Owners of above-ground pools want the floor cleaned while they do something else, without putting anything electrical in the water. A consumer brand will sell them a suction pool cleaner under its own name and have it made under contract. It runs on nothing but the pool's own filter pump: it travels over the floor by itself, and the dirt goes up the hose to the pool's filter.

It works on a soft vinyl liner, in chlorinated water and full sun. It must not cling to one spot, tip over and stay down, or stop at a wall. Owners must be able to clear a blockage at the poolside with bare hands. They lift it out by the hose, full of water, and then carry it by whatever fends it off the walls.

| Need | Target or limit |
|---|---|
| Yearly volume | 20,000 |
| Pool | 6 x 3 m, water from 0.8 m deep |
| Supply | 375 W filter pump, 5 m³/h, up to 0.3 bar of suction |
| Hose | push-fit cuff of a 32 mm (1 1/4 inch) pool hose, 33 mm deep; one leader section supplied |
| Travel | at least 2 m/min |
| Dirt | sand, soft leaves, grit up to 3 mm |
| Size without hose | 720 long, 450 wide, 600 mm high |
| Dry mass with leader | 1.7 kg at most |
| Hauled by the hose | 50 N |
| Carried by whatever fends it off walls | 15 N anywhere on it |
| Downward knock on rigid parts within 150 mm of the floor | 30 N |
| Duty | 3 hours a day, 100 days a season, 3 seasons |
| Clearing a blockage | no tools |

## Design

## What the stream has to do

The only power is 5 m³/h of water, or 1.39 litres a second. It must lift dirt, hold the cleaner down and move it at 2 m/min. If it moves in steps, ten a second, each step must be at least 3.3 mm. The duty is 900 hours, or 32 million such steps. The structural cases are 50 N along the hose, 15 N on the wall guard and 30 N down on anything rigid near the floor.

## Turning a steady stream into steps

| Option | At the brief's limits | Verdict |
|---|---|---|
| Turbine and wheels | A 60 mm rotor with its tip at 2.3 m/s turns at 730 rpm; 80 mm wheels need 8 rpm. That is about 90:1 of gearing in sandy water, with blades in the path of leaves | out |
| One tube, pulsing diaphragm | Each beat stops the whole flow, so the floor loses suction; the rubber flexes 32 million times | out |
| Two tubes, one rocking valve | One tube is always open; one loose moving piece | chosen |

The valve shuts each tube in turn. The moving column pulls on the shut valve and drags the cleaner a step along the tubes' slope.

## Tubes: length counts, bore does not

A column's momentum is density x flow x length, so a wider bore adds none. I take stock 32 x 2 mm PVC pipe. Its 28 mm bore has 616 mm², so the water runs at 2.3 m/s. A tube 241 mm long holds 0.15 kg, about 0.2 kg with the passages at its ends. Each stop gives 0.2 x 2.3 = 0.46 N s.

The tubes lean at 45°. Ten stops a second average 3.3 N along the floor and 3.3 N upward, which eases the disc's grip. At 60° the share along the floor would drop from 0.71 to 0.50.

## A valve that starts by itself

The hammer is a 30° wedge that rocks 16° between two seats, with its apex in a notch. It has no pivot pin to wear or jam. Suction in the shut tube holds it, so the holding moment must be small. The ports are 26 and 25 mm wide and end 42 mm from the apex, and a raised pad shuts each.

- Holding: 26 x 42² / 2 = 23,000 mm³ per unit of suction.
- Opening: 41 x 72² / 2 = 106,000 mm³ over the opposite face.

The open side therefore needs on average only about a fifth of the shut tube's suction. I estimate an opening moment of at least 1.3 times the holding one on either seat, still to be proved in water.

## Gripping the floor without sticking

The disc is 380 mm across, of soft TPU, and turns freely under the head. A smooth rim, on a disc without holes, would seal. All the water would then come through the head's two side windows, 1,090 mm² together, at 2.3 kPa or more (1.3 m/s, discharge coefficient 0.6). Over 0.113 m² that is 260 N, and the cleaner would stop.

So the rim has 120 pleats, 4.2 mm high, which leave about 2,500 mm² open. With two thirds of the flow through them, the pull is of the order of 20 N. Twelve ribs touch down after 5 mm of sag and keep the water's way open. Six 6 mm holes bleed in more.

## Upright, and off the walls

A teardrop loop turns 30° each way on the hose end, between stops. A float at its upper end displaces 190 cm³ and weighs 52 g, so it lifts 1.35 N. A weight at the lower end pulls down 0.44 N. If the loop lies on its side, they turn it and the body back with (1.35 x 171 + 0.44 x 163) x cos 45° = 210 N mm. A second steel slug hangs under the head's tail.

The loop also carries the cleaner. With 15 N at its lower end, the spoke's root sees 15 x 133 / 83 = 24 MPa in PP that yields at about 33. Its rim and spokes are oval: deep the way they bend, and thin the other way so that they cool without voids.

## The hose end

Both tubes empty into a 106 mm sphere. On its neck the hose swivels against a PTFE washer under a screwed retainer. The washer and a close pilot are the only seals, since a little water leaking inward does no harm. Fifty newtons of haul could drag the retainer round with 50 x 0.3 x 19 = 290 N mm; two sprung fingers hold it to about 400 N mm.

## Materials and processes

At 20,000 a year and a one-minute cycle, a moulding tool runs 330 hours, so shaped pieces are moulded.

| Pieces | Material | Process |
|---|---|---|
| Head, twin socket, baffle, ballast cup, collar, sphere shells | ASA, for sun and cement | injection moulding |
| Disc, foot pad, hammer | TPU, Shore 90 A, 85 A, 55 D | injection moulding |
| Deflector, retainer, float halves, counterweight, lid | PP | injection moulding |
| Hose neck | PVC | injection moulding |
| Two tubes | PVC | extruded pipe, sawn |
| Two slugs | stainless steel 316 | bar, sawn |
| Float spindle | stainless steel 316 | cold heading |
| Washer, pin, leader hose | PTFE; stainless 316; pool hose | bought |

The head could include the tubes' sockets. But their cores leave at 45° and the chamber's at 71°, and both would need room in one tool. I make the sockets a second moulding, cemented over the outside. Both seats and the notch then come off one core, without a seam.

## Assembly and poolside service

1. Press the tail slug into its cup, and cement cup and twin socket to the head.
2. Cement in the tubes. Weld the sphere, cement on its collar, and cement it to the tubes.
3. Insert hammer and baffle from below, add the disc, and stretch the foot pad over the axle's lip.
4. Fit float and weight to the deflector, and put it on the neck.
5. Add washer, hose neck, retainer and hose.

There are no screws. The foot pad peels off by hand, and disc, baffle and hammer follow. The tubes stay cemented; a plug inside one has to be flushed out with the hose off.

## Check against the brief

| Target | Verdict |
|---|---|
| 20,000 a year | met, one tool per moulding: 330 hours each, 670 for the two float halves |
| Pool, 0.8 m of water | met for depth: 522 mm high; coverage of the floor to be tested |
| 5 m³/h within 0.3 bar | to be tested; the valve is estimated at up to 11 kPa |
| 32 mm hose cuff | met: barbed spigot 32 mm long, tapering from 32.2 to 31.4 |
| 2 m/min | to be tested; steps of about 5 mm would give 3 |
| 3 mm grit | a pleat passes 3.6 mm as moulded; under suction, and leaves, to be tested |
| 720 x 450 x 600 mm | met: 646 x 380 x 522 |
| 1.7 kg | met: 1.52 |
| 50 N haul | to be tested; the cuff's grip on the barbs is the main doubt |
| 15 N on the guard | to be tested: 24 MPa with the load at the lower end, up to 29 estimated elsewhere; PP yields at about 33 |
| 30 N knock | to be tested: at the tail's tip it gives 30 x 46 / 33 = 42 MPa in the strap over the ballast cup, if the cemented cup doesn't help; ASA yields at about 45, so the strap must be thickened there before release |
| 900 hours | to be tested; the hammer can be replaced |
| Vinyl liner, chlorine, full sun | to be tested: disc and foot are soft, but UV-stabilised grades of PP, PVC and TPU are still to be chosen |
| No tools | none needed for inlet and valve, where the foot pad stretches 1.2 / 46.8 = 2.6% over the lip; its peel by wet hands and flushing a plugged tube are to be tested |
| Not clinging, staying down or stopping at a wall | to be tested |

Three of the open points need a closer look. The loop's margin is thin, and black PP warmed by the sun yields sooner, so rim and spokes need deeper sections. It is estimated to ring at 6 Hz and from 16 Hz, either side of the beat; but each tube alone shuts at 5 Hz, so the loop's stiffness must be worked out for that too. With only the leader under water, the cleaner's weight falls behind the foot and rests on the soft disc; another 0.5 to 1.3 m of floating hose should bring it back. Either the ballast moves, or the buyer must be asked to prescribe that length. The disc's grip decides the length of a step, and only water will show it; below 3.3 mm, pleats and windows must be resized.

design.py (build123d, millimetres) builds the pieces and their assembly, and ends with product, the parts list, where each made piece names the folder of its shop programs. Its other words: bodies: what moves as one, the first standing still; joins: how the copies of a body hold; joints: a tree, each at 0 in the pose drawn; holds_by: the pair that keeps a setting, or hand, or load; stops: copies that meet at the end of a range; order: each copy with the way it comes from, and how far; show: about six seconds of the product at work; yearly: how many are made in a year; spec: the ratings, loads, sizes and flows of such a product; lead: screwed in along its way. Part 1 of 2:

FILE: design.py
"""Twin-tube suction pool cleaner. The pool's pump draws water past a rocking hammer, which shuts each tube in turn and jerks the cleaner along."""
import math

from build123d import *


# The body's axis runs midway between the tubes. "_AT" sizes are measured along it from the floor.
LEAN, AXIS_X = 45, 56
WALL, PLAY, DRAFT = 3, 0.25, 1
DIRECTOR_H, SHEAR, MELT = 0.5, 0.2, 0.6  # what melts in a weld: an energy director, a shear joint, the stock for a hot plate

# Disc
DISC_R, DISC_BORE_R, DISC_WALL = 190, 48.5, 2.7
DISC_HUB_R, DISC_FLAT_R, DISC_Z, DISC_HUB_H = 53, 60, 19.5, 5
BLEED_R, BLEED_D, BLEED_COUNT, BLEED_ANGLE = 80, 6, 6, 55
PLEAT_COUNT, PLEAT_ROOT_R, PLEAT_ROOT_Z, PLEAT_H = 120, 118, 11, 4.2
SKID_COUNT, SKID_INNER_R, SKID_OUTER_R, SKID_Z, SKID_T = 12, 66, 116, 5, 2  # ribs that keep the cone off the floor

# Head
FLANGE_R, FLANGE_Z, FLANGE_RIM, FLANGE_CROWN = 55, 25, 2.4, 4.4
CHEEK_Y, CHEEK_ROUND = 25, 6
NOSE_Z, NOSE_X, NOSE_ROUND, BROW_ROUND = 91, 22, 10, 14
UPPER_SEAT, LOWER_SEAT, SLANT, FRONT_SLOPE = 26, 72, 71, 70  # degrees below level; the core leaves, and hammer and baffle go in, at SLANT
PIVOT_AT, NOTCH_R = 162, 4  # the hammer's apex
CHAMBER_Y, SIDE_DRAFT, CORE_DRAFT = 21.3, 0.6, 0.55
PORT_L, LOWER_PORT_Y, UPPER_PORT_Y, BRIDGE = 42, 13, 12.5, 3.2  # the ports end PORT_L from the apex
WINDOW_X, WINDOW_W, WINDOW_Z, WINDOW_H, WINDOW_ROUND = 9, 34, 30, 17, 9
DIMPLE_X, DIMPLE_HEIGHTS, DIMPLE_D = 18, (60, 75), 3
FINS = [(57.5, -91, 19), (46.5, -72, 17), (36.5, -59, 15)]  # height, tip, half width
FIN_T, FIN_ROOT_X = 3.2, -34
AXLE_R, AXLE_Z, AXLE_BORE_R, AXLE_BORE_X, AXLE_GAP_Y = 48, 14.5, 44, -2, 23  # the disc's axle under the flange
LIP, LIP_Z, GROOVE_H = 1.2, 16.5, 2.8  # the groove in it that takes the foot pad

# Twin socket
MOUTH_AT, SOCKET_DEPTH, SOCKET_R = 199, 27, 18.8
RUN_END_AT, RUN_BORE_R, RUN_FLOOR_Z, RUN_TOE = 84, 15.2, 66.6, 64.5  # the runs lead from the sockets to the ports
UPPER_RUN_END, LOWER_RUN_END = (13.7, 10), (-18, 14.2)  # offset and radius of each bore's end
TIE_AT, TIE_PITCH, TIE_COUNT, TIE_T, TIE_Y = 196.5, 8.7, 3, 2.6, 16.5
SADDLE_T, SADDLE_Y = 1.8, 19  # the flange by which it is cemented to the head

# Foot pad and baffle
FOOT_R, FOOT_T, FOOT_RIM_Z = 59, 2.6, 13
TREAD_W, TREAD_ROOT_R, TREAD_COUNT = 5, 37, 8
INLET_REAR_X, INLET_FRONT_X, INLET_Y = -14, 36, 13
BAFFLE_T, BAFFLE_PLAY, KEEPER_PLAY, KEEPER_T = 2.5, 0.3, 0.8, 2.8
KEEPER_Z, KEEPER_TOP_X, KEEPER_KNEE_Z = 68.5, 9.5, 49

# Hammer
SWING, HAMMER_L, HAMMER_NOSE, HAMMER_Y, HAMMER_WALL = 16, 72, 77, 20.6, 4
PAD_LAP, PAD_H, STUB_D, STUB_BORE_D, END_PLAY = 2.5, 1, 6, 3, 0.3

# Tail
TAIL_LINE = [(-44, 62), (-62, 62), (-75, 63), (-87, 68.5), (-101, 79.5), (-113, 83), (-125, 77), (-139, 64.5), (-150, 57.6), (-157, 56)]  # the strap's underside
TAIL_Y, TAIL_RISE, TAIL_RIB_T, TAIL_RIB_H = 15.1, 4, 4.4, 11
PADDLE_X, PADDLE_R, PADDLE_Z, PADDLE_H, KEEL_DROP = -160, 18, 55.4, 5.2, 6
CUP_X, CUP_Z, CUP_H, CUP_R, CUP_FLOOR = -126, 50, 35, 14.7, 2

# Ballast: a mitred slug in the tail's cup and a square one in the counterweight
SLUG_D, SLUG_L, TAIL_SLUG_D, TAIL_SLUG_L, TAIL_SLUG_MITRE = 22, 17, 25, 23.4, 35
CUP_SEAT_H, CUP_GRIP = 2.8, 0.1
SLUG_PLAY, POD_R, LID_T, LID_SPIGOT = 0.5, 13.2, 1.8, 1.2

# Tubes: 32 x 2 rigid PVC pipe, in cement sockets
TUBE_D, TUBE_WALL, TUBE_PITCH, CEMENT = 32, 2, 36, 0.05

# Sphere and collar
SPHERE_AT, SPHERE_R, STEP_H = 469, 53, 3
SKIRT_AT, SKIRT_R, SKIRT_SOCKET = 391, 19.3, 22
SPLITTER_AT, SPLITTER_T, CORE_OUT_W, CORE_OUT_Y = 444, 2, 16, 6
COLLAR_AT, COLLAR_H, COLLAR_PLAY = 394, 25.8, 0.15
COLLAR_RIBS = [(2, 54, 34), (11.5, 57, 36), (21, 60, 38)]  # height on the collar, half length, half width

# Swivel. Heights are from the sphere's centre
SHOULDER_R, SHOULDER_Z, JOURNAL_R, JOURNAL_Z = 28, 50, 25, 68
NECK_R, NECK_BORE_R, NECK_Z = 21, 18, 83
THREAD_PITCH, THREAD_DEPTH, THREAD_TURNS, THREAD_Z, THREAD_CREST = 4, 0.85, 2, 73.4, 0.6
DETENT_R, DETENT_W, DETENT_H, DETENT_LEAD, DETENT_COUNT, DETENT_PITCH = 22.7, 0.4, 1.4, 0.7, 6, 7  # keep the swivel's drag from undoing the retainer
FINGER_L, FINGER_W, FINGER_T, FINGER_SLOT = 12.5, 8, 2, 1.2  # spring over them
WASHER_T, SWIVEL_PILOT_H, SWIVEL_R, SWIVEL_BORE_R = 2, 8, 16.9, 13.4
NUT_R, NUT_BRIM_R, NUT_BRIM_T, NUT_SLEEVE_R, NUT_TOP_Z, NUT_GRIPS = 26, 34, 2.4, 20, 102, 12
SPIGOT_D, SPIGOT_TIP_D, SPIGOT_L = 32.2, 31.4, 32  # takes the push-fit cuff of a 32 mm (1 1/4 inch) pool hose
BARB, BARB_L, BARB_HEIGHTS = 0.35, 4, (10, 17, 24)

# Hose: only the leader; the other sections, the regulator and the skimmer cone belong at the pool's wall
HOSE_R, HOSE_ROOT_R, HOSE_BORE_R, HOSE_PITCH, CUFF_R, CUFF_L = 20, 19.3, 17.6, 6, 19, 18
HOSE_BENDS = [(18, 0), (48, 7), (384, 4)]  # length and degrees of each stretch

# Deflector: a teardrop loop, drawn about its hub with x toward the float
LOOP_Z, LOOP_TILT = 59, 4
RIM_H, RIM_W, SPOKE_ROOT_H, SPOKE_TIP_W = 8.6, 5.5, 12.5, 4.2  # oval rods, deep the way they bend and thin the other way, so that they cool without voids
CHORD_H, CHORD_W, BRACE_H, BRACE_W = 7, 3.6, 4.8, 6.2
LOOP_LINE = [(-179, 0), (-175, 34), (-163, 68), (-142, 100), (-113, 122), (-80, 128), (-44, 122), (3, 102), (43, 77), (92, 51), (126, 39), (171, 34)]
SIDE_SPOKE, CHORD_END, CHORD_X, BRACE_END, BRACE_X = 8, 4, -92, 10, 114  # the ends are points of LOOP_LINE
HUB_R, HUB_ROUND, HUB_LUG_R, HUB_LUG_W = 46, 5, 54, 16
ROLL, KEY_R, KEY_W, KEY_ROOT_Z, KEY_Z, KEY_T = 30, 35, 16, 35, 59, 2.6  # the deflector's swing, and the key that limits it
HUB_RIBS, HUB_RIB_PITCH, HUB_RIB_T = 10, 25, 1.6  # leave the key no room but between its stops
EYE_D, EYE_W, LUG_X, LUG_Z = 9, 8, -163, 11
PIN_D, PIN_L, PIN_GRIP, PIN_BARB, PIN_BARB_L = 3, 14, 0.2, 0.2, 1.1  # a barbed pin for plastics
SPINDLE_L, SPINDLE_HEAD_D, SPINDLE_HEAD_H, SPINDLE_KNURL_L, SPINDLE_GRIP, SPINDLE_PLAY = 75, 5, 1.2, 6, 0.08, 0.4  # the float's axle

# Float and counterweight
FLOAT_R, FLOAT_Y, FLOAT_BAND, FLOAT_FACE_R, FLOAT_WALL, FLOAT_SEAM = 36, 29, 6, 6, 3.5, 1
FLOAT_TUBE_R, FLOAT_TUBE_BORE_R = 5.4, 2.8
STEM_L, STEM_W, KNOB_D, FORK_GAP, STEM_WEB_DROP, STEM_WEB_T = 57, 10, 15, 6.6, 24, 2.4


def tan(degrees):
    return math.tan(math.radians(degrees))


def polar(length, degrees):
    return Vector(length, 0).rotate(Axis.Z, degrees)


AXIS = Plane((AXIS_X, 0, 0), x_dir=Vector(1, 0, 0).rotate(Axis.Y, -LEAN), z_dir=Vector(-1, 0, 0).rotate(Axis.Y, LEAN))
PIVOT = AXIS.from_local_coords((0, 0, PIVOT_AT))
APEX = Vector(PIVOT.X, PIVOT.Z)
SLANT_WAY = Vector(1, 0, 0).rotate(Axis.Y, SLANT)
DRAW = Plane(PIVOT, x_dir=SLANT_WAY.rotate(Axis.Y, -90), z_dir=-SLANT_WAY)  # z runs up the line of the chamber's core
LOWER_WALL = Plane(PIVOT, x_dir=Vector(1, 0, 0).rotate(Axis.Y, LOWER_SEAT), z_dir=Vector(1, 0, 0).rotate(Axis.Y, LOWER_SEAT + 90))  # x runs down the seat, z out through it
UPPER_WALL = Plane(PIVOT, x_dir=Vector(1, 0, 0).rotate(Axis.Y, UPPER_SEAT), z_dir=Vector(1, 0, 0).rotate(Axis.Y, UPPER_SEAT - 90))
HAMMER_HALF = (LOWER_SEAT - UPPER_SEAT - SWING) / 2
PORT_TOP = NOTCH_R + 2 * WALL
SLOT_TOP_Y = LOWER_PORT_Y + PORT_L * tan(CORE_DRAFT)
TUBE_AT = MOUTH_AT - SOCKET_DEPTH
TUBE_L = SKIRT_AT + SKIRT_SOCKET - TUBE_AT
TUBE_SOCKET_R = TUBE_D / 2 + CEMENT
THREAD_D = 2 * (NECK_R + THREAD_DEPTH)
NUT_BORE_R = NECK_R + THREAD_DEPTH + 0.2
NUT_MOUTH_R = NUT_BORE_R + 0.2
SWIVEL_Z = NECK_Z + WASHER_T
CUFF_Z = NUT_TOP_Z + 1
SPIGOT_TAPER = (SPIGOT_D - SPIGOT_TIP_D) / 2 / (SPIGOT_L - 1)
LOOP = Plane(Rot(0, LOOP_TILT, 0))
FLOAT_X, TIP_Y = LOOP_LINE[-1]
CUP_BORE_R = TAIL_SLUG_D / 2 + 0.15
POD_BORE_R = SLUG_D / 2 + PLAY
POD_MOUTH_R = POD_BORE_R + PLAY
POD_DEPTH = SLUG_L + LID_SPIGOT + SLUG_PLAY
BOB_Y = (POD_DEPTH + POD_R - POD_BORE_R + LID_T) / 2
# The counterweight's stem leans on the rim, and can swing forward until its web meets the spoke
RIM_REACH = LUG_X - LOOP_LINE[0][0]
ON_RIM = math.degrees(math.atan2(LUG_Z, RIM_REACH) + math.asin((STEM_W + RIM_H + 0.2) / 2 / math.hypot(LUG_Z, RIM_REACH)))
ON_SPOKE = math.degrees(math.asin((LUG_Z + RIM_H / 2) / STEM_WEB_DROP) + STEM_WEB_T / 2 / STEM_WEB_DROP)
WEIGHT_LEAN, WEIGHT_SWING = ON_RIM - LEAN - LOOP_TILT, math.floor(180 - ON_RIM - ON_SPOKE)


def along(at, offset=0):
    """A plane across the body's axis."""
    return Plane(AXIS.from_local_coords((offset, 0, at)), AXIS.x_dir, AXIS.z_dir)


def cone(plane, r0, r1, height):
    return Solid.make_cylinder(r0, height, plane) if r0 == r1 else Solid.make_cone(r0, r1, height, plane)


def level(z, x=0, y=0):
    return Plane((x, y, z))


def turned(points):
    """A solid of revolution about z, from its half section (radius, height)."""
    with BuildPart(mode=Mode.PRIVATE) as solid:
        with BuildSketch(Plane.XZ):
            with BuildLine():
                Polyline(*points, close=True)
            make_face()
        revolve(axis=Axis.Z)
    return solid.part


def block(*rows):
    """A drafted block through rectangles (z, x0, x1, y0, y1)."""
    return Solid.make_loft([Wire.make_polygon([(x0, y0, z), (x1, y0, z), (x1, y1, z), (x0, y1, z)]) for z, x0, x1, y0, y1 in rows], ruled=True)


def slab(x0, x1, z, thick, half_width, draft=DRAFT):
    """A level plate that thins toward both sides of y = 0."""
    edge = thick / 2 - half_width * tan(draft)
    rim = [(-half_width, -edge), (0, -thick / 2), (half_width, -edge), (half_width, edge), (0, thick / 2), (-half_width, edge)]
    return Solid.extrude(Face(Wire.make_polygon([(x0, y, z + h) for y, h in rim])), (x1 - x0, 0, 0))


# ---------------------------------------------------------------- disc

def disc_ring(r, z, pleat=0.0):
    """A circle at height z that rises by pleat at each crest."""
    point = lambda k, rise: polar(r, 180 * k / PLEAT_COUNT) + (0, 0, z + rise * pleat)
    return Wire([Edge.make_three_point_arc(point(k, k % 2), point(k + 0.5, 0.5), point(k + 1, 1 - k % 2)) for k in range(2 * PLEAT_COUNT)])


def pleat_rings(rise):
    """The pleated band's root and rim: on its underside, or lifted to its top."""
    return [disc_ring(PLEAT_ROOT_R, PLEAT_ROOT_Z + rise), disc_ring(DISC_R, rise, PLEAT_H)]


def disc_crown(rise):
    """The smooth cone inside the pleats."""
    return cone(level(PLEAT_ROOT_Z + rise), PLEAT_ROOT_R, DISC_FLAT_R, DISC_Z - PLEAT_ROOT_Z)


def disc_hub():
    return turned([(0, DISC_Z + 1), (FLANGE_R + 1, DISC_Z + 1), (DISC_HUB_R, DISC_Z + DISC_HUB_H), (0, DISC_Z + DISC_HUB_H)])


def disc_holes():
    """The bore, and the bleed holes that keep the disc from sticking."""
    hole = lambda r: cone(level(0), r, r, 2 * FLANGE_Z)
    return [hole(DISC_BORE_R), *(PolarLocations(BLEED_R, BLEED_COUNT, BLEED_ANGLE) * hole(BLEED_D / 2))]


def disc_skids():
    """Stand clear of the floor until suction draws the cone down on them, and then keep the water's way open."""
    top = DISC_Z + 1
    skid = block((SKID_Z, SKID_OUTER_R - 10, SKID_OUTER_R - 4, -SKID_T / 2 + 0.2, SKID_T / 2 - 0.2), (top, SKID_INNER_R - 10, SKID_OUTER_R + 4, -SKID_T / 2 - 0.1, SKID_T / 2 + 0.1))
    return PolarLocations(0, SKID_COUNT, BLEED_ANGLE + 180 / SKID_COUNT) * (skid & (cone(level(0), SKID_OUTER_R, SKID_OUTER_R, PLEAT_ROOT_Z + 1) + disc_crown(1)))


def make_disc():
    with BuildPart() as disc:
        add(Solid.make_loft(pleat_rings(0) + pleat_rings(DISC_WALL)[::-1], ruled=True))
        add(disc_crown(DISC_WALL) + disc_hub())
        add(disc_crown(0), mode=Mode.SUBTRACT)
        add(disc_skids())
        add(disc_holes(), mode=Mode.SUBTRACT)
    return disc.part


# ---------------------------------------------------------------- head

def case_profile(offset, bottom):
    """The hammer chamber from the side, offset outward from its seats."""
    r, top = NOTCH_R + offset, NOSE_Z - WALL + offset
    rear, brow = APEX + polar(r, 270 - LOWER_SEAT), APEX + polar(r, 90 - UPPER_SEAT)
    nose_x = NOSE_X - (WALL - offset) * tan(FRONT_SLOPE / 2)
    kink = (brow.X + (brow.Y - top) / tan(UPPER_SEAT), top)
    with BuildSketch(Plane.XZ, mode=Mode.PRIVATE) as profile:
        with BuildLine():
            ThreePointArc(rear, APEX + polar(r, 180 - (UPPER_SEAT + LOWER_SEAT) / 2), brow)
            Polyline(brow, kink, (nose_x, top), (nose_x + (top - bottom) / tan(FRONT_SLOPE), bottom), (rear.X + (rear.Y - bottom) / tan(LOWER_SEAT), bottom), rear)
        make_face()
        fillet(profile.vertices().sort_by_distance((nose_x, top, 0))[0], NOSE_ROUND - WALL + offset)
        if offset == WALL:
            fillet(profile.vertices().sort_by_distance((*kink, 0))[0], BROW_ROUND)
    return profile.sketch


def between_cheeks():
    """It widens toward the mouth, the way that the chamber's core leaves."""
    mouth_y, top = CHAMBER_Y + PIVOT_AT * tan(CORE_DRAFT), NOTCH_R + 1
    return DRAW.location * block((top - PIVOT_AT, -PIVOT_AT, PIVOT_AT, -mouth_y, mouth_y), (top, -PIVOT_AT, PIVOT_AT, -CHAMBER_Y, CHAMBER_Y))


def chamber():
    """The room in which the hammer swings."""
    with BuildPart(mode=Mode.PRIVATE) as room:
        extrude(case_profile(0, FLANGE_Z - 3), CHEEK_Y, taper=SIDE_DRAFT)
        add(between_cheeks(), mode=Mode.INTERSECT)
        fillet([e for e in room.faces().sort_by(Axis.Y)[0].edges() if e.center().Z > FLANGE_Z], 1)
        mirror(about=Plane.XZ)
    return room.part


def lower_port():
    """A slot in the lower seat, open toward the apex and beyond it, since the seat lies along the draw."""
    knee, top_y = PORT_L - LOWER_PORT_Y, LOWER_PORT_Y + (PORT_L + PORT_TOP - LOWER_PORT_Y) * tan(CORE_DRAFT)
    with BuildPart(mode=Mode.PRIVATE) as port:
        with BuildSketch(LOWER_WALL.offset(BRIDGE)):
            with BuildLine():
                Polyline((knee, LOWER_PORT_Y), (-PORT_TOP, top_y), (-PORT_TOP, -top_y), (knee, -LOWER_PORT_Y))
                ThreePointArc((knee, -LOWER_PORT_Y), (PORT_L, 0), (knee, LOWER_PORT_Y))
            make_face()
        extrude(amount=2 * WALL, dir=LOWER_WALL.z_dir)
    return port.part


def upper_port():
    """A window in the upper seat, cut along the draw."""
    end = DRAW.to_local_coords(UPPER_WALL.from_local_coords((PORT_L, 0, NOTCH_R)))
    with BuildPart(mode=Mode.PRIVATE) as port:
        with BuildSketch(DRAW.offset(end.Z - 1)) as window:
            with Locations((BRIDGE + 0.4, 0)):
                Rectangle(end.X - BRIDGE - 0.4, 2 * UPPER_PORT_Y, align=(Align.MIN, Align.CENTER))
            fillet(window.vertices().group_by(Axis.X)[-1], UPPER_PORT_Y - 0.5)
            fillet(window.vertices().group_by(Axis.X)[0], 2)
        extrude(amount=PORT_TOP - end.Z + 1, taper=-CORE_DRAFT)
    return port.part


def slant(z):
    """How far the line of draw has run forward, from the flange's underside down to z."""
    return (FLANGE_Z - z) / tan(SLANT)


def leaning(*rows):
    """A round body along the line of draw, through circles (z, radius) about the axle's bore."""
    return Solid.make_loft([Wire.make_circle(r, level(z, AXLE_BORE_X + slant(z))) for z, r in rows], ruled=True)


def axle_room(top=FLANGE_Z):
    """The inside of the axle, and the gap in its front through which the core leaves."""
    low, flare = AXLE_Z - 1, (FLANGE_Z - AXLE_Z) * tan(DRAFT)
    gap = block(*[(z, 0, AXLE_R + 1 + slant(z), -y, y) for z, y in ((low, AXLE_GAP_Y + flare), (top, AXLE_GAP_Y))])
    return leaning((low, AXLE_BORE_R + flare), (FLANGE_Z, AXLE_BORE_R)) + gap


def windows():
    with BuildPart(mode=Mode.PRIVATE) as cutters:
        with BuildSketch(Plane.XZ.offset(CHAMBER_Y - 1)) as window:
            with Locations((WINDOW_X, WINDOW_Z)):
                Rectangle(WINDOW_W, WINDOW_H, align=(Align.CENTER, Align.MIN))
            fillet(window.vertices().group_by(Axis.Y)[-1], WINDOW_ROUND)
            fillet(window.vertices().group_by(Axis.Y)[0], 1)
        extrude(amount=CHEEK_Y - CHAMBER_Y + 2, taper=-3)
        mirror(about=Plane.XZ)
    return cutters.part


def flange():
    """The disc turns on the axle under it. The foot pad stretches over the axle's lip, which has a long lead-in and a square back."""
    groove_r, groove_top = AXLE_R - LIP, LIP_Z + GROOVE_H
    with BuildPart(mode=Mode.PRIVATE) as plate:
        add(turned([(0, AXLE_Z), (groove_r + 0.1, AXLE_Z), (AXLE_R, LIP_Z - 0.4), (AXLE_R, LIP_Z - 0.1), (groove_r, LIP_Z), (groove_r, groove_top - 0.1), (AXLE_R, groove_top), (AXLE_R, FLANGE_Z),
                    (FLANGE_R, FLANGE_Z + 0.4), (FLANGE_R, FLANGE_Z + FLANGE_RIM), (CHEEK_Y - 2, FLANGE_Z + FLANGE_CROWN), (0, FLANGE_Z + FLANGE_CROWN)]))
        fillet(plate.edges().filter_by(GeomType.CIRCLE).group_by(Axis.Z)[-2], 1)
        add(axle_room(), mode=Mode.SUBTRACT)
    return plate.part


def case():
    """The chamber's outside, drafted away from y = 0."""
    with BuildPart(mode=Mode.PRIVATE) as skin:
        extrude(case_profile(WALL, FLANGE_Z + 1), CHEEK_Y, taper=SIDE_DRAFT)
        fillet([e for e in skin.faces().sort_by(Axis.Y)[0].edges() if e.center().Z > FLANGE_Z + 2], CHEEK_ROUND)
        with BuildSketch(Plane.XZ.offset(CHEEK_Y)):
            with Locations(*[(DIMPLE_X, z) for z in DIMPLE_HEIGHTS]):
                Circle(DIMPLE_D / 2)
        extrude(amount=-0.8, taper=10, mode=Mode.SUBTRACT)
        mirror(about=Plane.XZ)
    return skin.part


def tail_band(low, high, half_width):
    """The tail's line, thickened between two heights above it; it thins toward both sides of y = 0."""
    def outline(y):
        thin = abs(y) * tan(DRAFT)
        under, over = [Edge.make_spline([Vector(x, y, z + rise) for x, z in TAIL_LINE]) for rise in (low + thin, high - thin)]
        return Wire([under, Edge.make_line(under @ 1, over @ 1), over, Edge.make_line(over @ 0, under @ 0)])
    return Solid.make_loft([outline(y) for y in (-half_width, 0, half_width)], ruled=True)


def tail():
    """Trails a paddle behind the head. Its rib ends in a notch of the ballast cup."""
    with BuildPart(mode=Mode.PRIVATE) as paddle:
        add(turned([(0, 0), (1, 0), (PADDLE_R, 0.7), (PADDLE_R, PADDLE_H - 0.7), (1, PADDLE_H), (0, PADDLE_H)]))
        fillet(paddle.edges().filter_by(GeomType.CIRCLE).group_by(SortBy.RADIUS)[-1], 1.6)
    with BuildPart(mode=Mode.PRIVATE) as arm:
        add(tail_band(0, TAIL_RISE, TAIL_Y))
        add(tail_band(-TAIL_RIB_H, TAIL_RISE / 2, TAIL_RIB_T / 2).split(Plane.YZ.offset(CUP_X + CUP_BORE_R + PLAY)))
        add(Pos(PADDLE_X, 0, PADDLE_Z) * paddle.part)
        tip, end, top = PADDLE_X - PADDLE_R + WALL, PADDLE_X + PADDLE_R - 1, PADDLE_Z + 2
        with BuildSketch(Plane.XZ):  # the keel under the paddle
            with BuildLine():
                Polyline((tip, top), (end, top), (end, PADDLE_Z - KEEL_DROP))
                TangentArc((end, PADDLE_Z - KEEL_DROP), (tip, top), tangent=(-1, 0))
            make_face()
        extrude(amount=WALL / 2, both=True)
    return arm.part


def make_head():
    """The valve body: both seats and the notch between them come off one core."""
    with BuildPart() as head:
        add(flange())
        add(case())
        for z, tip, half in FINS:
            with BuildSketch(level(z), mode=Mode.PRIVATE) as plan:
                with Locations((FIN_ROOT_X, 0)):
                    Ellipse(FIN_ROOT_X - tip, half)
            add(slab(tip - 1, FIN_ROOT_X, z, FIN_T, half + 1, SIDE_DRAFT) & extrude(plan.sketch, FIN_T, both=True, mode=Mode.PRIVATE))
        add(tail())
        for room in (chamber(), windows(), lower_port(), upper_port()):
            add(room, mode=Mode.SUBTRACT)
    return head.part


def wedge(offset, half_width):
    """Both seats and the notch, offset outward and run on past the head."""
    r = NOTCH_R + offset
    rear, brow = APEX + polar(r, 270 - LOWER_SEAT), APEX + polar(r, 90 - UPPER_SEAT)
    with BuildPart(mode=Mode.PRIVATE) as solid:
        with BuildSketch(Plane.XZ):
            with BuildLine():
                ThreePointArc(rear, APEX + polar(r, 180 - (UPPER_SEAT + LOWER_SEAT) / 2), brow)
                Polyline(brow, brow + polar(PIVOT_AT, -UPPER_SEAT), rear + polar(PIVOT_AT, -LOWER_SEAT), rear)
            make_face()
        extrude(amount=half_width, taper=SIDE_DRAFT)
        mirror(about=Plane.XZ)
    return solid.part


def under_floor(z):
    return slab(-2 * FLANGE_R, 2 * FLANGE_R, z - FLANGE_R, 2 * FLANGE_R, CHEEK_Y, -SIDE_DRAFT)


def run(side, wall):
    """The passage from a socket to its port, grown by wall. The lower one has a floor over the tail's root."""
    offset, r = UPPER_RUN_END if side > 0 else LOWER_RUN_END
    start = RUN_BORE_R + (SOCKET_R - RUN_BORE_R) * wall / WALL
    ends = [Wire.make_circle(start, along(TUBE_AT - 0.2, side * TUBE_PITCH / 2)), Wire.make_circle(r + wall, along(RUN_END_AT, offset))]
    return Solid.make_loft(ends, ruled=True) - under_floor(RUN_FLOOR_Z + WALL - wall)


def on_tubes(shape):
    return [along(TUBE_AT, side * TUBE_PITCH / 2).location * shape for side in (1, -1)]


def make_twin_socket():
    """Straddles the head's wedge and is cemented to its outside, away from the seats. A key in the lower port's slot centres it."""
    # A piece of its own, since the tubes' cores and the chamber's core would leave one mould at different slants
    sleeve = turned([(0, -0.2), (SOCKET_R, -0.2), (SOCKET_R, SOCKET_DEPTH - 0.6), (SOCKET_R - 0.6, SOCKET_DEPTH), (0, SOCKET_DEPTH)])
    bore = turned([(0, -0.2), (RUN_BORE_R, -0.2), (TUBE_SOCKET_R, 0), (TUBE_SOCKET_R + 0.25, SOCKET_DEPTH - 0.6), (TUBE_SOCKET_R + 0.8, SOCKET_DEPTH), (0, SOCKET_DEPTH)])
    with BuildPart(mode=Mode.PRIVATE) as key:
        with Locations(LOWER_WALL):
            Cylinder(NOTCH_R + WALL + 1, 2 * (SLOT_TOP_Y - 0.25), rotation=(90, 0, 0))
            Cylinder(NOTCH_R + 0.6, 2 * CHEEK_Y, rotation=(90, 0, 0), mode=Mode.SUBTRACT)
        with Locations(LOWER_WALL.offset(BRIDGE + 0.1)):
            Box(2 * CHEEK_Y, 2 * CHEEK_Y, CHEEK_Y, align=(Align.MAX, Align.CENTER, Align.MIN), mode=Mode.INTERSECT)
    with BuildPart() as socket:
        for side, outside in zip((1, -1), on_tubes(sleeve)):
            add(outside + run(side, WALL))
        for k in range(TIE_COUNT):
            add(AXIS.location * slab(-TUBE_PITCH / 2, TUBE_PITCH / 2, TIE_AT - k * TIE_PITCH, TIE_T, TIE_Y))
        add(wedge(WALL + SADDLE_T, SADDLE_Y).split(level(FLANGE_Z)) - under_floor(RUN_FLOOR_Z))
        add(wedge(WALL + CEMENT, CHEEK_Y), mode=Mode.SUBTRACT)
        split(bisect_by=Plane(UPPER_WALL.from_local_coords((RUN_TOE, 0, 0)), z_dir=-UPPER_WALL.x_dir))
        add(key.part)
        for room in (*on_tubes(bore), run(1, 0), run(-1, 0)):
            add(room, mode=Mode.SUBTRACT)
    return socket.part


def on_face(s, inset=0):
    """A point of the hammer's face, s from the apex."""
    return polar(NOTCH_R - inset, 90 + HAMMER_HALF) + polar(s, HAMMER_HALF)


def hammer_wedge(inset):
    """One flank of the solid wedge, along z: its faces are inset from the seats and crowned like them."""
    apex_r = NOTCH_R - PLAY
    with BuildPart(mode=Mode.PRIVATE) as solid:
        with BuildSketch():
            with BuildLine():
                ThreePointArc(polar(apex_r, 90 + HAMMER_HALF), (-apex_r, 0), polar(apex_r, 270 - HAMMER_HALF))
                side = [polar(apex_r, 90 + HAMMER_HALF), on_face(NOTCH_R, inset), on_face(HAMMER_L, inset), Vector(HAMMER_NOSE, HAMMER_WALL / 2)]
                Polyline(*[(p.X, -p.Y) for p in side], *side[::-1])
            make_face()
        extrude(amount=HAMMER_Y, taper=SIDE_DRAFT)
    return solid.part


def make_hammer():
    """A loose wedge along x that rocks on its apex. A raised pad shuts each port, so that suction holds only a small, near part of the shut face
    but draws on the whole of the open one. Stubs at the apex keep its flanks off the cheeks; pockets from both sides leave a web."""
    corner = on_face(HAMMER_L - HAMMER_WALL, HAMMER_WALL)
    with BuildPart() as hammer:
        with BuildSketch(Plane.XZ):
            with Locations((on_face(PORT_L + PAD_LAP).X - HAMMER_L / 2, 0)):
                SlotOverall(HAMMER_L, 2 * (LOWER_PORT_Y + PAD_LAP))
        extrude(amount=HAMMER_L, both=True)
        add(hammer_wedge(0), mode=Mode.INTERSECT)
        add(hammer_wedge(PAD_H))
        add(cone(Plane.XY, STUB_D / 2, STUB_D / 2 - 0.1, CHAMBER_Y - END_PLAY))
        add(cone(Plane.XY, STUB_BORE_D / 2 - 0.2, STUB_BORE_D / 2, CHAMBER_Y), mode=Mode.SUBTRACT)
        with BuildSketch(level(HAMMER_WALL / 2)) as pocket:
            Polygon((HAMMER_WALL / 2, 0), (corner.X, -corner.Y), (HAMMER_NOSE - HAMMER_WALL, 0), (corner.X, corner.Y), align=None)
            fillet(pocket.vertices(), 1.2)
        extrude(amount=HAMMER_Y, taper=-SIDE_DRAFT, mode=Mode.SUBTRACT)
        mirror(about=Plane.XY)
    return hammer.part


def make_baffle():
    """Plugs the axle, keyed by a tongue in its gap, and stands on the foot's treads. It narrows the inlet, and its two keepers,
    curved about the apex, stop the hammer from dropping out of its notch when the pump is off. The windows' water passes outside them."""
    r, under, rim_z = AXLE_BORE_R - BAFFLE_PLAY, FLANGE_Z - BAFFLE_T, AXLE_Z + 0.05
    rear = lambda z: INLET_REAR_X - 1.5 - (z - FLANGE_Z) / tan(LOWER_SEAT)
    front = lambda z: INLET_FRONT_X + 2 - (z - FLANGE_Z) / tan(FRONT_SLOPE)
    thin = lambda z: (z - FLANGE_Z) * tan(CORE_DRAFT)
    with BuildPart() as baffle:
        add(leaning((rim_z, r - 0.15), (FLANGE_Z, r)))
        add(leaning((rim_z, r - BAFFLE_T + 0.15), (under, r - BAFFLE_T)), mode=Mode.SUBTRACT)
        with BuildSketch(level(FLANGE_Z)):
            Circle(AXLE_R - 1)
            Rectangle(AXLE_R, 2 * (AXLE_GAP_Y - BAFFLE_PLAY), align=(Align.MIN, Align.CENTER), mode=Mode.INTERSECT)
        extrude(amount=BAFFLE_T / -SLANT_WAY.Z, dir=SLANT_WAY)
        with BuildSketch(level(FLANGE_Z)):
            with Locations(((INLET_REAR_X + INLET_FRONT_X) / 2, 0)):
                RectangleRounded(INLET_FRONT_X - INLET_REAR_X, 2 * INLET_Y, 4)
        extrude(amount=BAFFLE_T / -SLANT_WAY.Z, dir=SLANT_WAY, mode=Mode.SUBTRACT)
        rows = ((FLANGE_Z, front(FLANGE_Z)), (KEEPER_KNEE_Z, front(KEEPER_KNEE_Z)), (KEEPER_Z, KEEPER_TOP_X))
        keeper = block(*[(z, rear(z), x, INLET_Y + thin(z), INLET_Y + KEEPER_T - thin(z)) for z, x in rows])
        add([keeper, keeper.mirror(Plane.XZ)])
        with Locations(PIVOT):
            Cylinder(HAMMER_NOSE + KEEPER_PLAY, 2 * CHEEK_Y, rotation=(90, 0, 0), mode=Mode.SUBTRACT)
    return baffle.part


def make_foot_pad():
    """A soft ring that is stretched into the axle's groove by hand, and holds the disc and the baffle. Dirt comes in by the gates between its treads."""
    low, top, room_r = LIP_Z, LIP_Z + FOOT_T, AXLE_R + 0.1
    with BuildPart(mode=Mode.PRIVATE) as treads:
        with BuildSketch(level(low)):
            with PolarLocations((TREAD_ROOT_R + FOOT_R - 1) / 2, TREAD_COUNT, 180 / TREAD_COUNT):
                SlotOverall(FOOT_R - 1 - TREAD_ROOT_R, TREAD_W)
        extrude(amount=-low, taper=1.5)
        add(turned([(0, 0), (FOOT_R - 5, 0), (FOOT_R, 5), (FOOT_R, low), (room_r, low), (room_r, AXLE_Z), (0, AXLE_Z)]), mode=Mode.INTERSECT)
    with BuildPart() as foot:
        add(turned([(AXLE_R - LIP, low), (FOOT_R - WALL, low), (FOOT_R - WALL + 0.3, FOOT_RIM_Z), (FOOT_R - 0.1, FOOT_RIM_Z), (FOOT_R, top - 1), (FOOT_R - 1, top), (AXLE_R - LIP + 0.6, top), (AXLE_R - LIP, top - 1)]))
        with BuildSketch(level(low)):  # the bead is left out over each tread, so that nothing is undercut
            with PolarLocations(AXLE_R - LIP, TREAD_COUNT, 180 / TREAD_COUNT):
                Rectangle(4 * LIP, TREAD_W + 2)
            Circle(room_r, mode=Mode.INTERSECT)
        extrude(amount=FOOT_T, mode=Mode.SUBTRACT)
        add(treads.part)
    return foot.part


# ---------------------------------------------------------------- ballast

def make_slug():
    with BuildPart() as slug:
        Cylinder(SLUG_D / 2, SLUG_L, align=(Align.CENTER, Align.CENTER, Align.MIN))
    return slug.part


def make_tail_slug():
    """Its mitre follows the strap above it."""
    with BuildPart() as slug:
        Cylinder(TAIL_SLUG_D / 2, 2 * TAIL_SLUG_L, align=(Align.CENTER, Align.CENTER, Align.MIN))
        split(bisect_by=Plane((0, 0, TAIL_SLUG_L), z_dir=Vector(0, 0, -1).rotate(Axis.Y, -TAIL_SLUG_MITRE)))
    return slug.part


def over_cup():
    """What the tail's strap and rib take off the ballast cup."""
    half = TAIL_RIB_T / 2 + CEMENT
    notch = block(*[(CUP_Z + z, CUP_X, CUP_X + 2 * CUP_R, -y, y) for z, y in ((CUP_H / 2, half - 0.1), (CUP_H + 1, half + 0.25))])
    return Pos(-CUP_X, 0, -CUP_Z) * (tail_band(-CEMENT, CUP_H, 2 * TAIL_Y) + (tail_band(-TAIL_RIB_H - 0.1, CUP_H, TAIL_Y) & notch))


def make_ballast_cup():
    """Cemented under the tail, with a notch for its rib and a drain; z = 0 is the floor. The slug is pressed into the seat above it, so that the beat doesn't shake it."""
    flare, seat_r = CUP_H * tan(SIDE_DRAFT), (TAIL_SLUG_D - CUP_GRIP) / 2
    with BuildPart() as cup:
        add(cone(level(-CUP_FLOOR), CUP_R - 0.3, CUP_R - 0.2 + flare, CUP_H + CUP_FLOOR))
        fillet(cup.edges().sort_by(Axis.Z)[0], 2)
        add(turned([(0, 0), (seat_r, 0), (seat_r, CUP_SEAT_H), (CUP_BORE_R, CUP_SEAT_H + 1), (CUP_BORE_R + flare, CUP_H), (0, CUP_H)]), mode=Mode.SUBTRACT)
        add(over_cup(), mode=Mode.SUBTRACT)
        with Locations((TAIL_SLUG_D / 4, 0)):
            Cylinder(1, 2 * CUP_FLOOR, mode=Mode.SUBTRACT)
    return cup.part


def make_lid():
    """Welded over a slug, by a shear joint on its spigot; z = 0 lies on the pocket's rim."""
    r = POD_MOUTH_R + SHEAR
    with BuildPart() as lid:
        add(turned([(0, -LID_T), (POD_R - 0.6, -LID_T), (POD_R, 0.6 - LID_T), (POD_R, 0), (r, 0), (r, LID_SPIGOT - 0.4), (r - 0.4, LID_SPIGOT), (r - 1.6, LID_SPIGOT), (r - 1.8, 0), (0, 0)]))
    return lid.part


# ---------------------------------------------------------------- tubes, sphere and swivel

def make_tube():
    with BuildPart() as tube:
        with BuildSketch():
            Circle(TUBE_D / 2)
            Circle(TUBE_D / 2 - TUBE_WALL, mode=Mode.SUBTRACT)
        extrude(amount=TUBE_L)
    return tube.part


def stadium(z, r, height, flare=0.6):
    """The outline round both tubes, widening upward from radius r at z."""
    with BuildPart(mode=Mode.PRIVATE) as solid:
        with BuildSketch(level(z + height)):
            SlotCenterToCenter(TUBE_PITCH, 2 * (r + height * tan(flare)))
        extrude(amount=-height, taper=flare)
    return solid.part


def make_lower_shell():
    """The half of the sphere that takes both tubes; its origin is the sphere's centre."""
    end = SKIRT_AT - SPHERE_AT
    floor, inner_r = end + SKIRT_SOCKET + WALL, SPHERE_R - WALL
    with BuildPart() as shell:
        Sphere(SPHERE_R, arc_size2=0, align=None, rotation=(0, 0, 90))
        add(stadium(end, SKIRT_R, -end - SPHERE_R / 2))
        Sphere(inner_r, rotation=(0, 0, 90), mode=Mode.SUBTRACT)
        add(stadium(floor, SKIRT_R - WALL + 0.3, -floor - SPHERE_R / 2), mode=Mode.SUBTRACT)
        add(cone(level(-STEP_H), SPHERE_R - WALL / 2, SPHERE_R - WALL / 2 + 0.05, STEP_H), mode=Mode.SUBTRACT)
        # The splitter keeps one tube's jet off the other
        add(block((floor - 1, -SPLITTER_T / 2 - 0.3, SPLITTER_T / 2 + 0.3, 1 - SKIRT_R, SKIRT_R - 1), (SPLITTER_AT - SPHERE_AT, -SPLITTER_T / 2, SPLITTER_T / 2, 1.4 - SKIRT_R, SKIRT_R - 1.4)))
        with GridLocations(TUBE_PITCH, 0, 2, 1):
            add(turned([(0, end), (TUBE_SOCKET_R + 0.8, end), (TUBE_SOCKET_R + 0.2, end + 0.6), (TUBE_SOCKET_R, floor - WALL), (TUBE_D / 2 - TUBE_WALL, floor - WALL), (TUBE_D / 2 - TUBE_WALL, floor), (0, floor)]), mode=Mode.SUBTRACT)
        with BuildSketch(level(end)) as core_outs:
            with PolarLocations(0, 2):
                Polygon((0, CORE_OUT_Y), (CORE_OUT_W / 2, SKIRT_R - 2.7), (-CORE_OUT_W / 2, SKIRT_R - 2.7), align=None)
            fillet(core_outs.vertices(), 1)
        extrude(amount=SKIRT_SOCKET, taper=0.7, mode=Mode.SUBTRACT)
    return shell.part


def thread(root_r, crest_r, z):
    """A right-hand thread with 45 degree flanks, in half turns, whose middle starts on +x at height z."""
    sunk = root_r - math.copysign(0.35, crest_r - root_r)
    crest, root = THREAD_CREST / 2, THREAD_CREST / 2 + abs(crest_r - sunk)
    section = Face(Wire.make_polygon([(r, 0, z + h) for r, h in ((sunk, -root), (crest_r + 0.02, -crest), (crest_r - 0.02, crest), (sunk, root))]))
    half_turn = Solid.sweep(section, Edge.make_helix(THREAD_PITCH, THREAD_PITCH / 2, root_r, center=(0, 0, z)), is_frenet=True)
    return [Pos(0, 0, k * THREAD_PITCH / 2) * Rot(0, 0, 180 * k) * half_turn for k in range(2 * THREAD_TURNS)]


def detents():
    """Two rows of teeth at the foot of the thread, ramped on top and on both flanks, so that the retainer's fingers click in wherever it comes home."""
    root, half = NECK_R - 0.3, DETENT_W / 2
    section = lambda tip, height: Wire.make_polygon([(x, y, JOURNAL_Z + height) for x, y in ((root - tip - half, root), (half + tip - root, root), (half, tip), (-half, tip))])
    tooth = Solid.make_loft([section(*row) for row in ((DETENT_R, 0), (DETENT_R, DETENT_H), (NECK_R + 0.3, DETENT_H + DETENT_LEAD))], ruled=True)
    return [tooth.rotate(Axis.Z, row + (k - (DETENT_COUNT - 1) / 2) * DETENT_PITCH) for row in (0, 180) for k in range(DETENT_COUNT)]


def make_upper_shell():
    """The half of the sphere that carries the deflector's journal and the swivel's neck."""
    inner_r, tongue_r = SPHERE_R - WALL, SPHERE_R - WALL / 2
    throat_r, low = JOURNAL_R - WALL, SHOULDER_Z - 8
    with BuildPart() as shell:
        Sphere(SPHERE_R, arc_size1=0, align=None, rotation=(0, 0, 90))
        add(turned([(0, low), (SHOULDER_R + 0.2, low), (SHOULDER_R, SHOULDER_Z), (JOURNAL_R + 0.1, SHOULDER_Z), (JOURNAL_R - 0.1, JOURNAL_Z), (NECK_R, JOURNAL_Z), (NECK_R, NECK_Z), (0, NECK_Z)]).rotate(Axis.Z, 90))
        add(block(*[(z, KEY_R - KEY_T / 2 - d, KEY_R + KEY_T / 2 + d, -KEY_W / 2 - d, KEY_W / 2 + d) for z, d in ((KEY_ROOT_Z, 0.3), (KEY_Z, 0))]))
        Sphere(inner_r, rotation=(0, 0, 90), mode=Mode.SUBTRACT)
        add(turned([(inner_r, 0), (inner_r + 0.05, -STEP_H), (tongue_r - 0.25, -STEP_H), (tongue_r - 0.08, -STEP_H + 0.8), (tongue_r - 0.05, 0)]).rotate(Axis.Z, 90))
        add(turned([(0, low), (throat_r + 4, low), (throat_r + 0.2, SHOULDER_Z - 1), (throat_r, JOURNAL_Z - 5), (NECK_BORE_R + 0.15, JOURNAL_Z - 1.5), (NECK_BORE_R, NECK_Z), (0, NECK_Z)]), mode=Mode.SUBTRACT)
        for ridge in thread(NECK_R, NECK_R + THREAD_DEPTH, THREAD_Z):
            add(ridge)
        for tooth in detents():
            add(tooth)
        add(turned([(inner_r + 0.2, -STEP_H), (inner_r + 0.65, -STEP_H - DIRECTOR_H), (inner_r + 1.1, -STEP_H)]).rotate(Axis.Z, 90))
    return shell.part


def make_collar():
    """A ribbed bumper, pushed up to the sphere and cemented round its skirt."""
    bore_r = SKIRT_R + COLLAR_PLAY + (COLLAR_AT - SKIRT_AT) * tan(0.6)
    with BuildPart() as collar:
        with BuildSketch():
            SlotCenterToCenter(TUBE_PITCH, 2 * (bore_r + WALL))
        extrude(amount=COLLAR_H)
        for z, length, width in COLLAR_RIBS:
            with BuildSketch(level(z), mode=Mode.PRIVATE) as plan:
                Ellipse(length, width)
            add(slab(-length - 1, length + 1, z, WALL, width + 1, SIDE_DRAFT) & extrude(plan.sketch, WALL, both=True, mode=Mode.PRIVATE))
        add(stadium(0, bore_r, COLLAR_H), mode=Mode.SUBTRACT)
    return collar.part


def make_washer():
    with BuildPart() as washer:
        with BuildSketch():
            Circle(NECK_R)
            Circle(NECK_BORE_R, mode=Mode.SUBTRACT)
        extrude(amount=WASHER_T)
    return washer.part


def barbs(z):
    """The rings that hold a hose cuff on a spigot whose shoulder lies at z."""
    r = lambda h: SPIGOT_D / 2 - h * SPIGOT_TAPER
    return [turned([(r(h) - 1, z + h), (r(h) + BARB, z + h), (r(h + BARB_L) - 0.1, z + h + BARB_L), (r(h) - 1, z + h + BARB_L)]) for h in BARB_HEIGHTS]


def make_hose_neck():
    """Turns in the retainer; suction draws its flange, z = 0, onto the thrust washer."""
    pilot_r, shoulder = NECK_BORE_R - 0.3, CUFF_Z - SWIVEL_Z
    top = shoulder + SPIGOT_L
    with BuildPart() as neck:
        add(turned([(SWIVEL_BORE_R + 2.4, -SWIVEL_PILOT_H), (pilot_r - 0.5, -SWIVEL_PILOT_H), (pilot_r - 0.1, 0.6 - SWIVEL_PILOT_H), (pilot_r, 0), (NECK_R - 0.2, 0), (NECK_R - 0.25, WALL),
                    (SWIVEL_R, WALL), (SWIVEL_R - 0.2, shoulder), (SPIGOT_D / 2, shoulder), (SPIGOT_TIP_D / 2, top - 1), (SPIGOT_TIP_D / 2 - 0.6, top),
                    (SWIVEL_BORE_R, top), (SWIVEL_BORE_R + 0.55, WALL + 2), (SWIVEL_BORE_R + 1.8, 0)]))
        fillet([e for e in neck.edges().filter_by(GeomType.CIRCLE) if abs(e.radius - SWIVEL_R) < 0.01], 0.8)
        add(barbs(shoulder))
    return neck.part


def finger_channels():
    """The room behind each of the retainer's fingers, into which it springs."""
    half, back = FINGER_W / 2 + FINGER_SLOT, NUT_MOUTH_R + FINGER_T
    return PolarLocations(0, 2) * block((0, -half, half, back, back + 2), (NUT_TOP_Z - JOURNAL_Z, -half - 0.3, half + 0.3, back - 0.35, back + 2.35))


def make_retainer():
    """Screws down on the journal's end, z = 0, and leaves both the hose neck and the deflector free. Two fingers in its wall, each with one tooth, click into the detents."""
    step, top = SWIVEL_Z + WALL + 0.4 - JOURNAL_Z, NUT_TOP_Z - JOURNAL_Z
    clear_r, clear_h, half = DETENT_R + 0.3, DETENT_H + DETENT_LEAD, FINGER_W / 2
    with BuildPart(mode=Mode.PRIVATE) as ridges:
        for ridge in thread(NUT_BORE_R, NUT_BORE_R - THREAD_DEPTH, THREAD_Z - JOURNAL_Z - THREAD_CREST - THREAD_DEPTH + 0.17):
            add(ridge)
        Box(FINGER_W + 2 * FINGER_SLOT, 2 * NUT_R, 2 * FINGER_L, mode=Mode.SUBTRACT)
    with BuildPart() as nut:
        add(turned([(clear_r + 0.1, 0), (NUT_BRIM_R, 0), (NUT_BRIM_R - 0.1, NUT_BRIM_T), (NUT_R + 0.15, NUT_BRIM_T), (NUT_R - 0.2, step + 0.8), (NUT_R - 2, step + 2.6), (NUT_SLEEVE_R + 0.25, step + 2.8),
                    (NUT_SLEEVE_R, top - 0.8), (NUT_SLEEVE_R - 0.8, top), (SWIVEL_R + 0.05, top), (SWIVEL_R + 0.3, step + 0.6), (SWIVEL_R + 0.9, step), (NUT_BORE_R - 0.15, step),
                    (NUT_MOUTH_R, clear_h), (clear_r, clear_h - 0.3)]).rotate(Axis.Z, 45))
        grip = Solid.make_loft([Wire.make_polygon([(NUT_R - 1, -t, z), (r, -t, z), (r, t, z), (NUT_R - 1, t, z)]) for z, r, t in ((2, NUT_BRIM_R - 0.6, 1.1), (step, NUT_R + 0.8, 0.8))], ruled=True)
        with PolarLocations(0, NUT_GRIPS, 180 / NUT_GRIPS):
            add(grip)
        add(finger_channels(), mode=Mode.SUBTRACT)
        with BuildSketch():
            with PolarLocations(0, 2):
                Polygon((DETENT_W / 2, NUT_MOUTH_R), (DETENT_W / 2 + 1, NUT_MOUTH_R + 1), (-DETENT_W / 2 - 1, NUT_MOUTH_R + 1), (-DETENT_W / 2, NUT_MOUTH_R), align=None)
        extrude(amount=clear_h + 0.2)
        slot = block(*[(z, half + d, half + FINGER_SLOT + 0.05 - d, NECK_R - 1, NUT_R - 1) for z, d in ((0, 0), (FINGER_L, 0.11))])
        with PolarLocations(0, 2):
            add([slot, slot.mirror(Plane.YZ), block(*[(z, -half - 0.5, half + 0.5, NECK_R, NUT_R - 1) for z in (0, 0.3)])], mode=Mode.SUBTRACT)
        add(ridges.part)
    return nut.part


def hose_rings():
    """Planes across the hose, half a corrugation apart."""
    place, rings = Pos(0, 0, CUFF_L), []
    for length, bend in HOSE_BENDS:
        count = round(2 * length / HOSE_PITCH)
        for _ in range(count):
            rings.append(place)
            place = place * Rot(0, -bend / count, 0) * Pos(0, 0, HOSE_PITCH / 2)
    return rings + [place]


def make_hose():
    """The leader section: a plain cuff, corrugations, and the spigot for the next section."""
    rings = hose_rings()
    circle = lambda r, place: place * Wire.make_circle(r)
    with BuildPart() as hose:
        add(Solid.make_loft([circle(CUFF_R, Pos())] + [circle(HOSE_R if k % 2 else HOSE_ROOT_R, place) for k, place in enumerate(rings)], ruled=True))
        add(rings[-1] * turned([(0, 0), (HOSE_R, 0), (HOSE_R, 8), (SPIGOT_D / 2, 8), (SPIGOT_TIP_D / 2, 8 + SPIGOT_L), (0, 8 + SPIGOT_L)]))
        add([rings[-1] * ring for ring in barbs(8)])
        cuff = [circle(SPIGOT_D / 2 - 0.04 - z * SPIGOT_TAPER, Pos(0, 0, z)) for z in (0, SPIGOT_L + 1)]
        far = [circle(SWIVEL_BORE_R, rings[-1] * Pos(0, 0, z)) for z in (4, 8 + SPIGOT_L)]
        add(Solid.make_loft(cuff + [circle(HOSE_BORE_R, place) for place in rings[7::5]] + far, ruled=True), mode=Mode.SUBTRACT)
        add(barbs(0), mode=Mode.SUBTRACT)  # the plain cuff is drawn as it sits, stretched over the neck's barbs
    return hose.part


# ---------------------------------------------------------------- deflector, float and counterweight

def oval(at, way, height, width):
    return Wire.make_ellipse(height / 2, width / 2, Plane(at, x_dir=(0, 0, 1), z_dir=way))

def rod(path, height, width):
    """An oval rod along a path in the loop's plane."""
    return LOOP.location * Solid.sweep(Face(oval(path @ 0, path % 0, height, width)), path)


def across(x, z, d, y0, y1):
    """A cylinder along y, placed on the loop's plane."""
    return LOOP.location * Solid.make_cylinder(d / 2, y1 - y0, Plane((x, y0, z), x_dir=(0, 0, 1), z_dir=(0, 1, 0)))


def make_deflector():
    """Glances off walls and steps. Its origin lies on the neck's axis, in the loop's plane."""
    both = lambda k: [(LOOP_LINE[k][0], side * LOOP_LINE[k][1]) for side in (-1, 1)]
    bore_r, low, top = JOURNAL_R + 0.35, SHOULDER_Z - LOOP_Z, JOURNAL_Z - 0.5 - LOOP_Z
    with BuildPart(mode=Mode.PRIVATE) as hub:
        add(turned([(0, low), (HUB_R - 0.2, low), (HUB_R, 0), (HUB_R - 0.2, top), (0, top)]).rotate(Axis.Z, 90))
        fillet(hub.edges().group_by(Axis.Z)[-1], HUB_ROUND)
        with PolarLocations(HUB_LUG_R - HUB_LUG_W / 2, 2):
            add(turned([(0, low), (HUB_LUG_W / 2 - 0.2, low), (HUB_LUG_W / 2, 0), (HUB_LUG_W / 2 - 0.2, top - 3), (HUB_LUG_W / 2 - 3, top - 0.5), (0, top - 0.5)]).rotate(Axis.Z, 180))
    with BuildPart(mode=Mode.PRIVATE) as hollow:
        add(turned([(HUB_R - WALL, low), (HUB_R - WALL - 0.3, top - WALL - 2), (HUB_R - WALL - 2.3, top - WALL), (bore_r + WALL, top - WALL), (bore_r + WALL - 0.3, low)]))
        add(turned([(0, low), (bore_r + 0.6, low), (bore_r + 0.1, low + 0.5), (bore_r - 0.1, top), (0, top)]))
        with PolarLocations(HUB_LUG_R - HUB_LUG_W / 2, 2):
            add(cone(level(low), HUB_LUG_W / 2 - WALL, HUB_LUG_W / 2 - WALL - 0.3, top - low - WALL - 0.5))
    with BuildPart() as deflector:
        add(hub.part)
        add(rod(Edge.make_spline([Vector(x, -y) for x, y in LOOP_LINE[:0:-1]] + [Vector(p) for p in LOOP_LINE]), RIM_H, RIM_W))
        for end in (LOOP_LINE[0], *both(SIDE_SPOKE)):
            way = Vector(end).normalized()
            add(LOOP.location * Solid.make_loft([oval(way * (HUB_R - WALL), way, SPOKE_ROOT_H, RIM_W), oval(end, way, RIM_H - 0.4, SPOKE_TIP_W)], ruled=True))
        for k, x, *section in ((CHORD_END, CHORD_X, CHORD_H, CHORD_W), (BRACE_END, BRACE_X, BRACE_H, BRACE_W)):
            add(rod(Edge.make_three_point_arc(both(k)[0], (x, 0), both(k)[1]), *section))
        for _, y in both(-1):
            add(across(FLOAT_X, 0, EYE_D, y - EYE_W / 2, y + EYE_W / 2))
        with BuildSketch(LOOP * Plane.XZ):  # the counterweight's lug
            with Locations((LUG_X, LUG_Z)):
                Circle(EYE_D / 2)
                Trapezoid(EYE_D + 4, LUG_Z, 90 - math.degrees(math.atan(2.05 / LUG_Z)), align=(Align.CENTER, Align.MAX))
        extrude(amount=FORK_GAP / 2 - 2 * PLAY, both=True, taper=DRAFT)
        add(hollow.part, mode=Mode.SUBTRACT)
        for side in (1, -1):  # stops that meet the sphere's key
            stop = block(*[(z, bore_r - 0.4, HUB_R - WALL, KEY_W / 2 + 0.2 - d, KEY_W / 2 + WALL + d) for z, d in ((low, 0), (top - 1, 0.25))])
            add((stop if side > 0 else stop.mirror(Plane.XZ)).rotate(Axis.Z, side * ROLL))
        rib = block(*[(z, bore_r + 1, HUB_R - 1, -HUB_RIB_T / 2 - d, HUB_RIB_T / 2 + d) for z, d in ((low, -0.15), (top - WALL + 0.5, 0))])
        add([rib.rotate(Axis.Z, 180 + (k - (HUB_RIBS - 1) / 2) * HUB_RIB_PITCH) for k in range(HUB_RIBS)])
        eyes = [across(FLOAT_X, 0, PIN_D - SPINDLE_GRIP, -2 * TIP_Y, 0), across(FLOAT_X, 0, PIN_D + PLAY, 0, 2 * TIP_Y)]
        add([*eyes, across(LUG_X, LUG_Z, PIN_D + PLAY, -EYE_W, EYE_W)], mode=Mode.SUBTRACT)
    return deflector.part


def float_dome(inset):
    """Half of the float along z, inset from its skin."""
    r, top = FLOAT_R - inset, FLOAT_Y - inset
    seam = [(r, 0)] if inset else [(r - FLOAT_SEAM, 0), (r, FLOAT_SEAM)]
    with BuildPart(mode=Mode.PRIVATE) as dome:
        with BuildSketch(Plane.XZ):
            with BuildLine():
                Polyline((FLOAT_FACE_R, top), (0, top), (0, 0), *seam, (r - 0.15, FLOAT_BAND))
                Bezier((r - 0.15, FLOAT_BAND), (r - 0.5, top - 6), (r - 11, top), (FLOAT_FACE_R, top))
            make_face()
        revolve(axis=Axis.Z)
    return dome.part.rotate(Axis.Z, 90)


def make_float_half():
    """A dome with a tube for the spindle. Rim and tube end in flat lands with stock for the hot plate; the seam's groove and the tube's wide bore take the bead."""
    bearing_z = FLOAT_Y - FLOAT_WALL - 1
    with BuildPart() as half:
        add(float_dome(0))
        add(float_dome(FLOAT_WALL), mode=Mode.SUBTRACT)
        add(cone(level(0), FLOAT_TUBE_R - 0.3, FLOAT_TUBE_R, FLOAT_Y - 1))
        add(cone(level(0), FLOAT_TUBE_BORE_R, FLOAT_TUBE_BORE_R - 0.3, bearing_z), mode=Mode.SUBTRACT)
        extrude(half.faces().group_by(Axis.Z)[0], MELT)
        bore_r = (PIN_D + SPINDLE_PLAY) / 2
        add(turned([(0, bearing_z - 0.8), (bore_r + 0.8, bearing_z - 0.8), (bore_r + 0.8, bearing_z), (bore_r, bearing_z + 0.8), (bore_r, FLOAT_Y - 0.6), (bore_r + 0.6, FLOAT_Y), (0, FLOAT_Y)]), mode=Mode.SUBTRACT)
    return half.part


def spindle_section():
    r, head_r = PIN_D / 2, SPINDLE_HEAD_D / 2
    return [(0, -SPINDLE_L), (r - 0.3, -SPINDLE_L), (r, 0.6 - SPINDLE_L), (r, 0), (head_r, 0), (head_r, SPINDLE_HEAD_H - 0.4), (head_r - 0.4, SPINDLE_HEAD_H), (0, SPINDLE_HEAD_H)]


def make_spindle():
    """The float's axle ties both eyes together: its head, at z = 0, lies on one, and its knurled tip is pressed into the other."""
    with BuildPart() as spindle:
        add(turned(spindle_section()))
    return spindle.part


def fork_slot():
    """The room between the stem's two legs, less the web that ties them."""
    half, web, bottom = FORK_GAP / 2, STEM_WEB_T / 2, -STEM_L
    slot = block((bottom, -KNOB_D, KNOB_D, 0.55 - half, half - 0.55), (KNOB_D, -KNOB_D, KNOB_D, -half - 0.15, half + 0.15))
    return slot - block((bottom, -web - 0.4, web + 0.4, -KNOB_D, KNOB_D), (-STEM_WEB_DROP, -web, web, -KNOB_D, KNOB_D))


def bob():
    """The counterweight's slug pocket from outside, along y."""
    shape = turned([(0, -BOB_Y), (POD_R - 1.2, -BOB_Y), (POD_R, 1.2 - BOB_Y), (POD_R + 0.15, 0), (POD_R, BOB_Y - LID_T), (0, BOB_Y - LID_T)])
    return Pos(0, 0, -STEM_L) * Rot(-90, 0, 0) * Rot(0, 0, 90) * shape


def make_counterweight():
    """Hangs by its fork from the pin at the origin."""
    with BuildPart() as weight:
        with BuildSketch(Plane.XZ):
            Circle(KNOB_D / 2)
            Rectangle(STEM_W, STEM_L, align=(Align.CENTER, Align.MAX))
        extrude(amount=PIN_L / 2, both=True, taper=DRAFT)
        add(fork_slot(), mode=Mode.SUBTRACT)
        add(bob())
        add(cone(Plane((0, BOB_Y - LID_T, -STEM_L), z_dir=(0, -1, 0)), POD_MOUTH_R, POD_BORE_R, POD_DEPTH), mode=Mode.SUBTRACT)
        Cylinder((PIN_D - PIN_GRIP) / 2, 2 * PIN_L, rotation=(90, 0, 0), mode=Mode.SUBTRACT)
    return weight.part


def make_pin():
    """Smooth where it is an axle; the end that goes in last has two barbs, behind which the plastic closes."""
    r, first = PIN_D / 2, PIN_L - 0.4 - 2 * PIN_BARB_L
    teeth = [point for z in (first, first + PIN_BARB_L) for point in ((r, z), (r - PIN_BARB, z), (r, z + PIN_BARB_L - 0.2))]
    with BuildPart() as pin:
        add(turned([(0, 0), (r - 0.4, 0), (r, 0.6), *teeth, (r, PIN_L - 0.2), (r - 0.2, PIN_L), (0, PIN_L)]))
    return pin.part


# ---------------------------------------------------------------- assembly

ON_SPHERE = along(SPHERE_AT).location
ON_HUB = ON_SPHERE * Pos(0, 0, LOOP_Z)
ON_FLOAT = ON_HUB * LOOP.location * Pos(FLOAT_X, 0, 0)
ON_WEIGHT = Pos((ON_HUB * LOOP.location * Pos(LUG_X, 0, LUG_Z)).position) * Rot(0, -WEIGHT_LEAN, 0)
ON_BOB = ON_WEIGHT * Pos(0, BOB_Y - LID_T, -STEM_L) * Rot(90, 0, 0)
ON_TAIL = Pos(CUP_X, 0, CUP_Z)
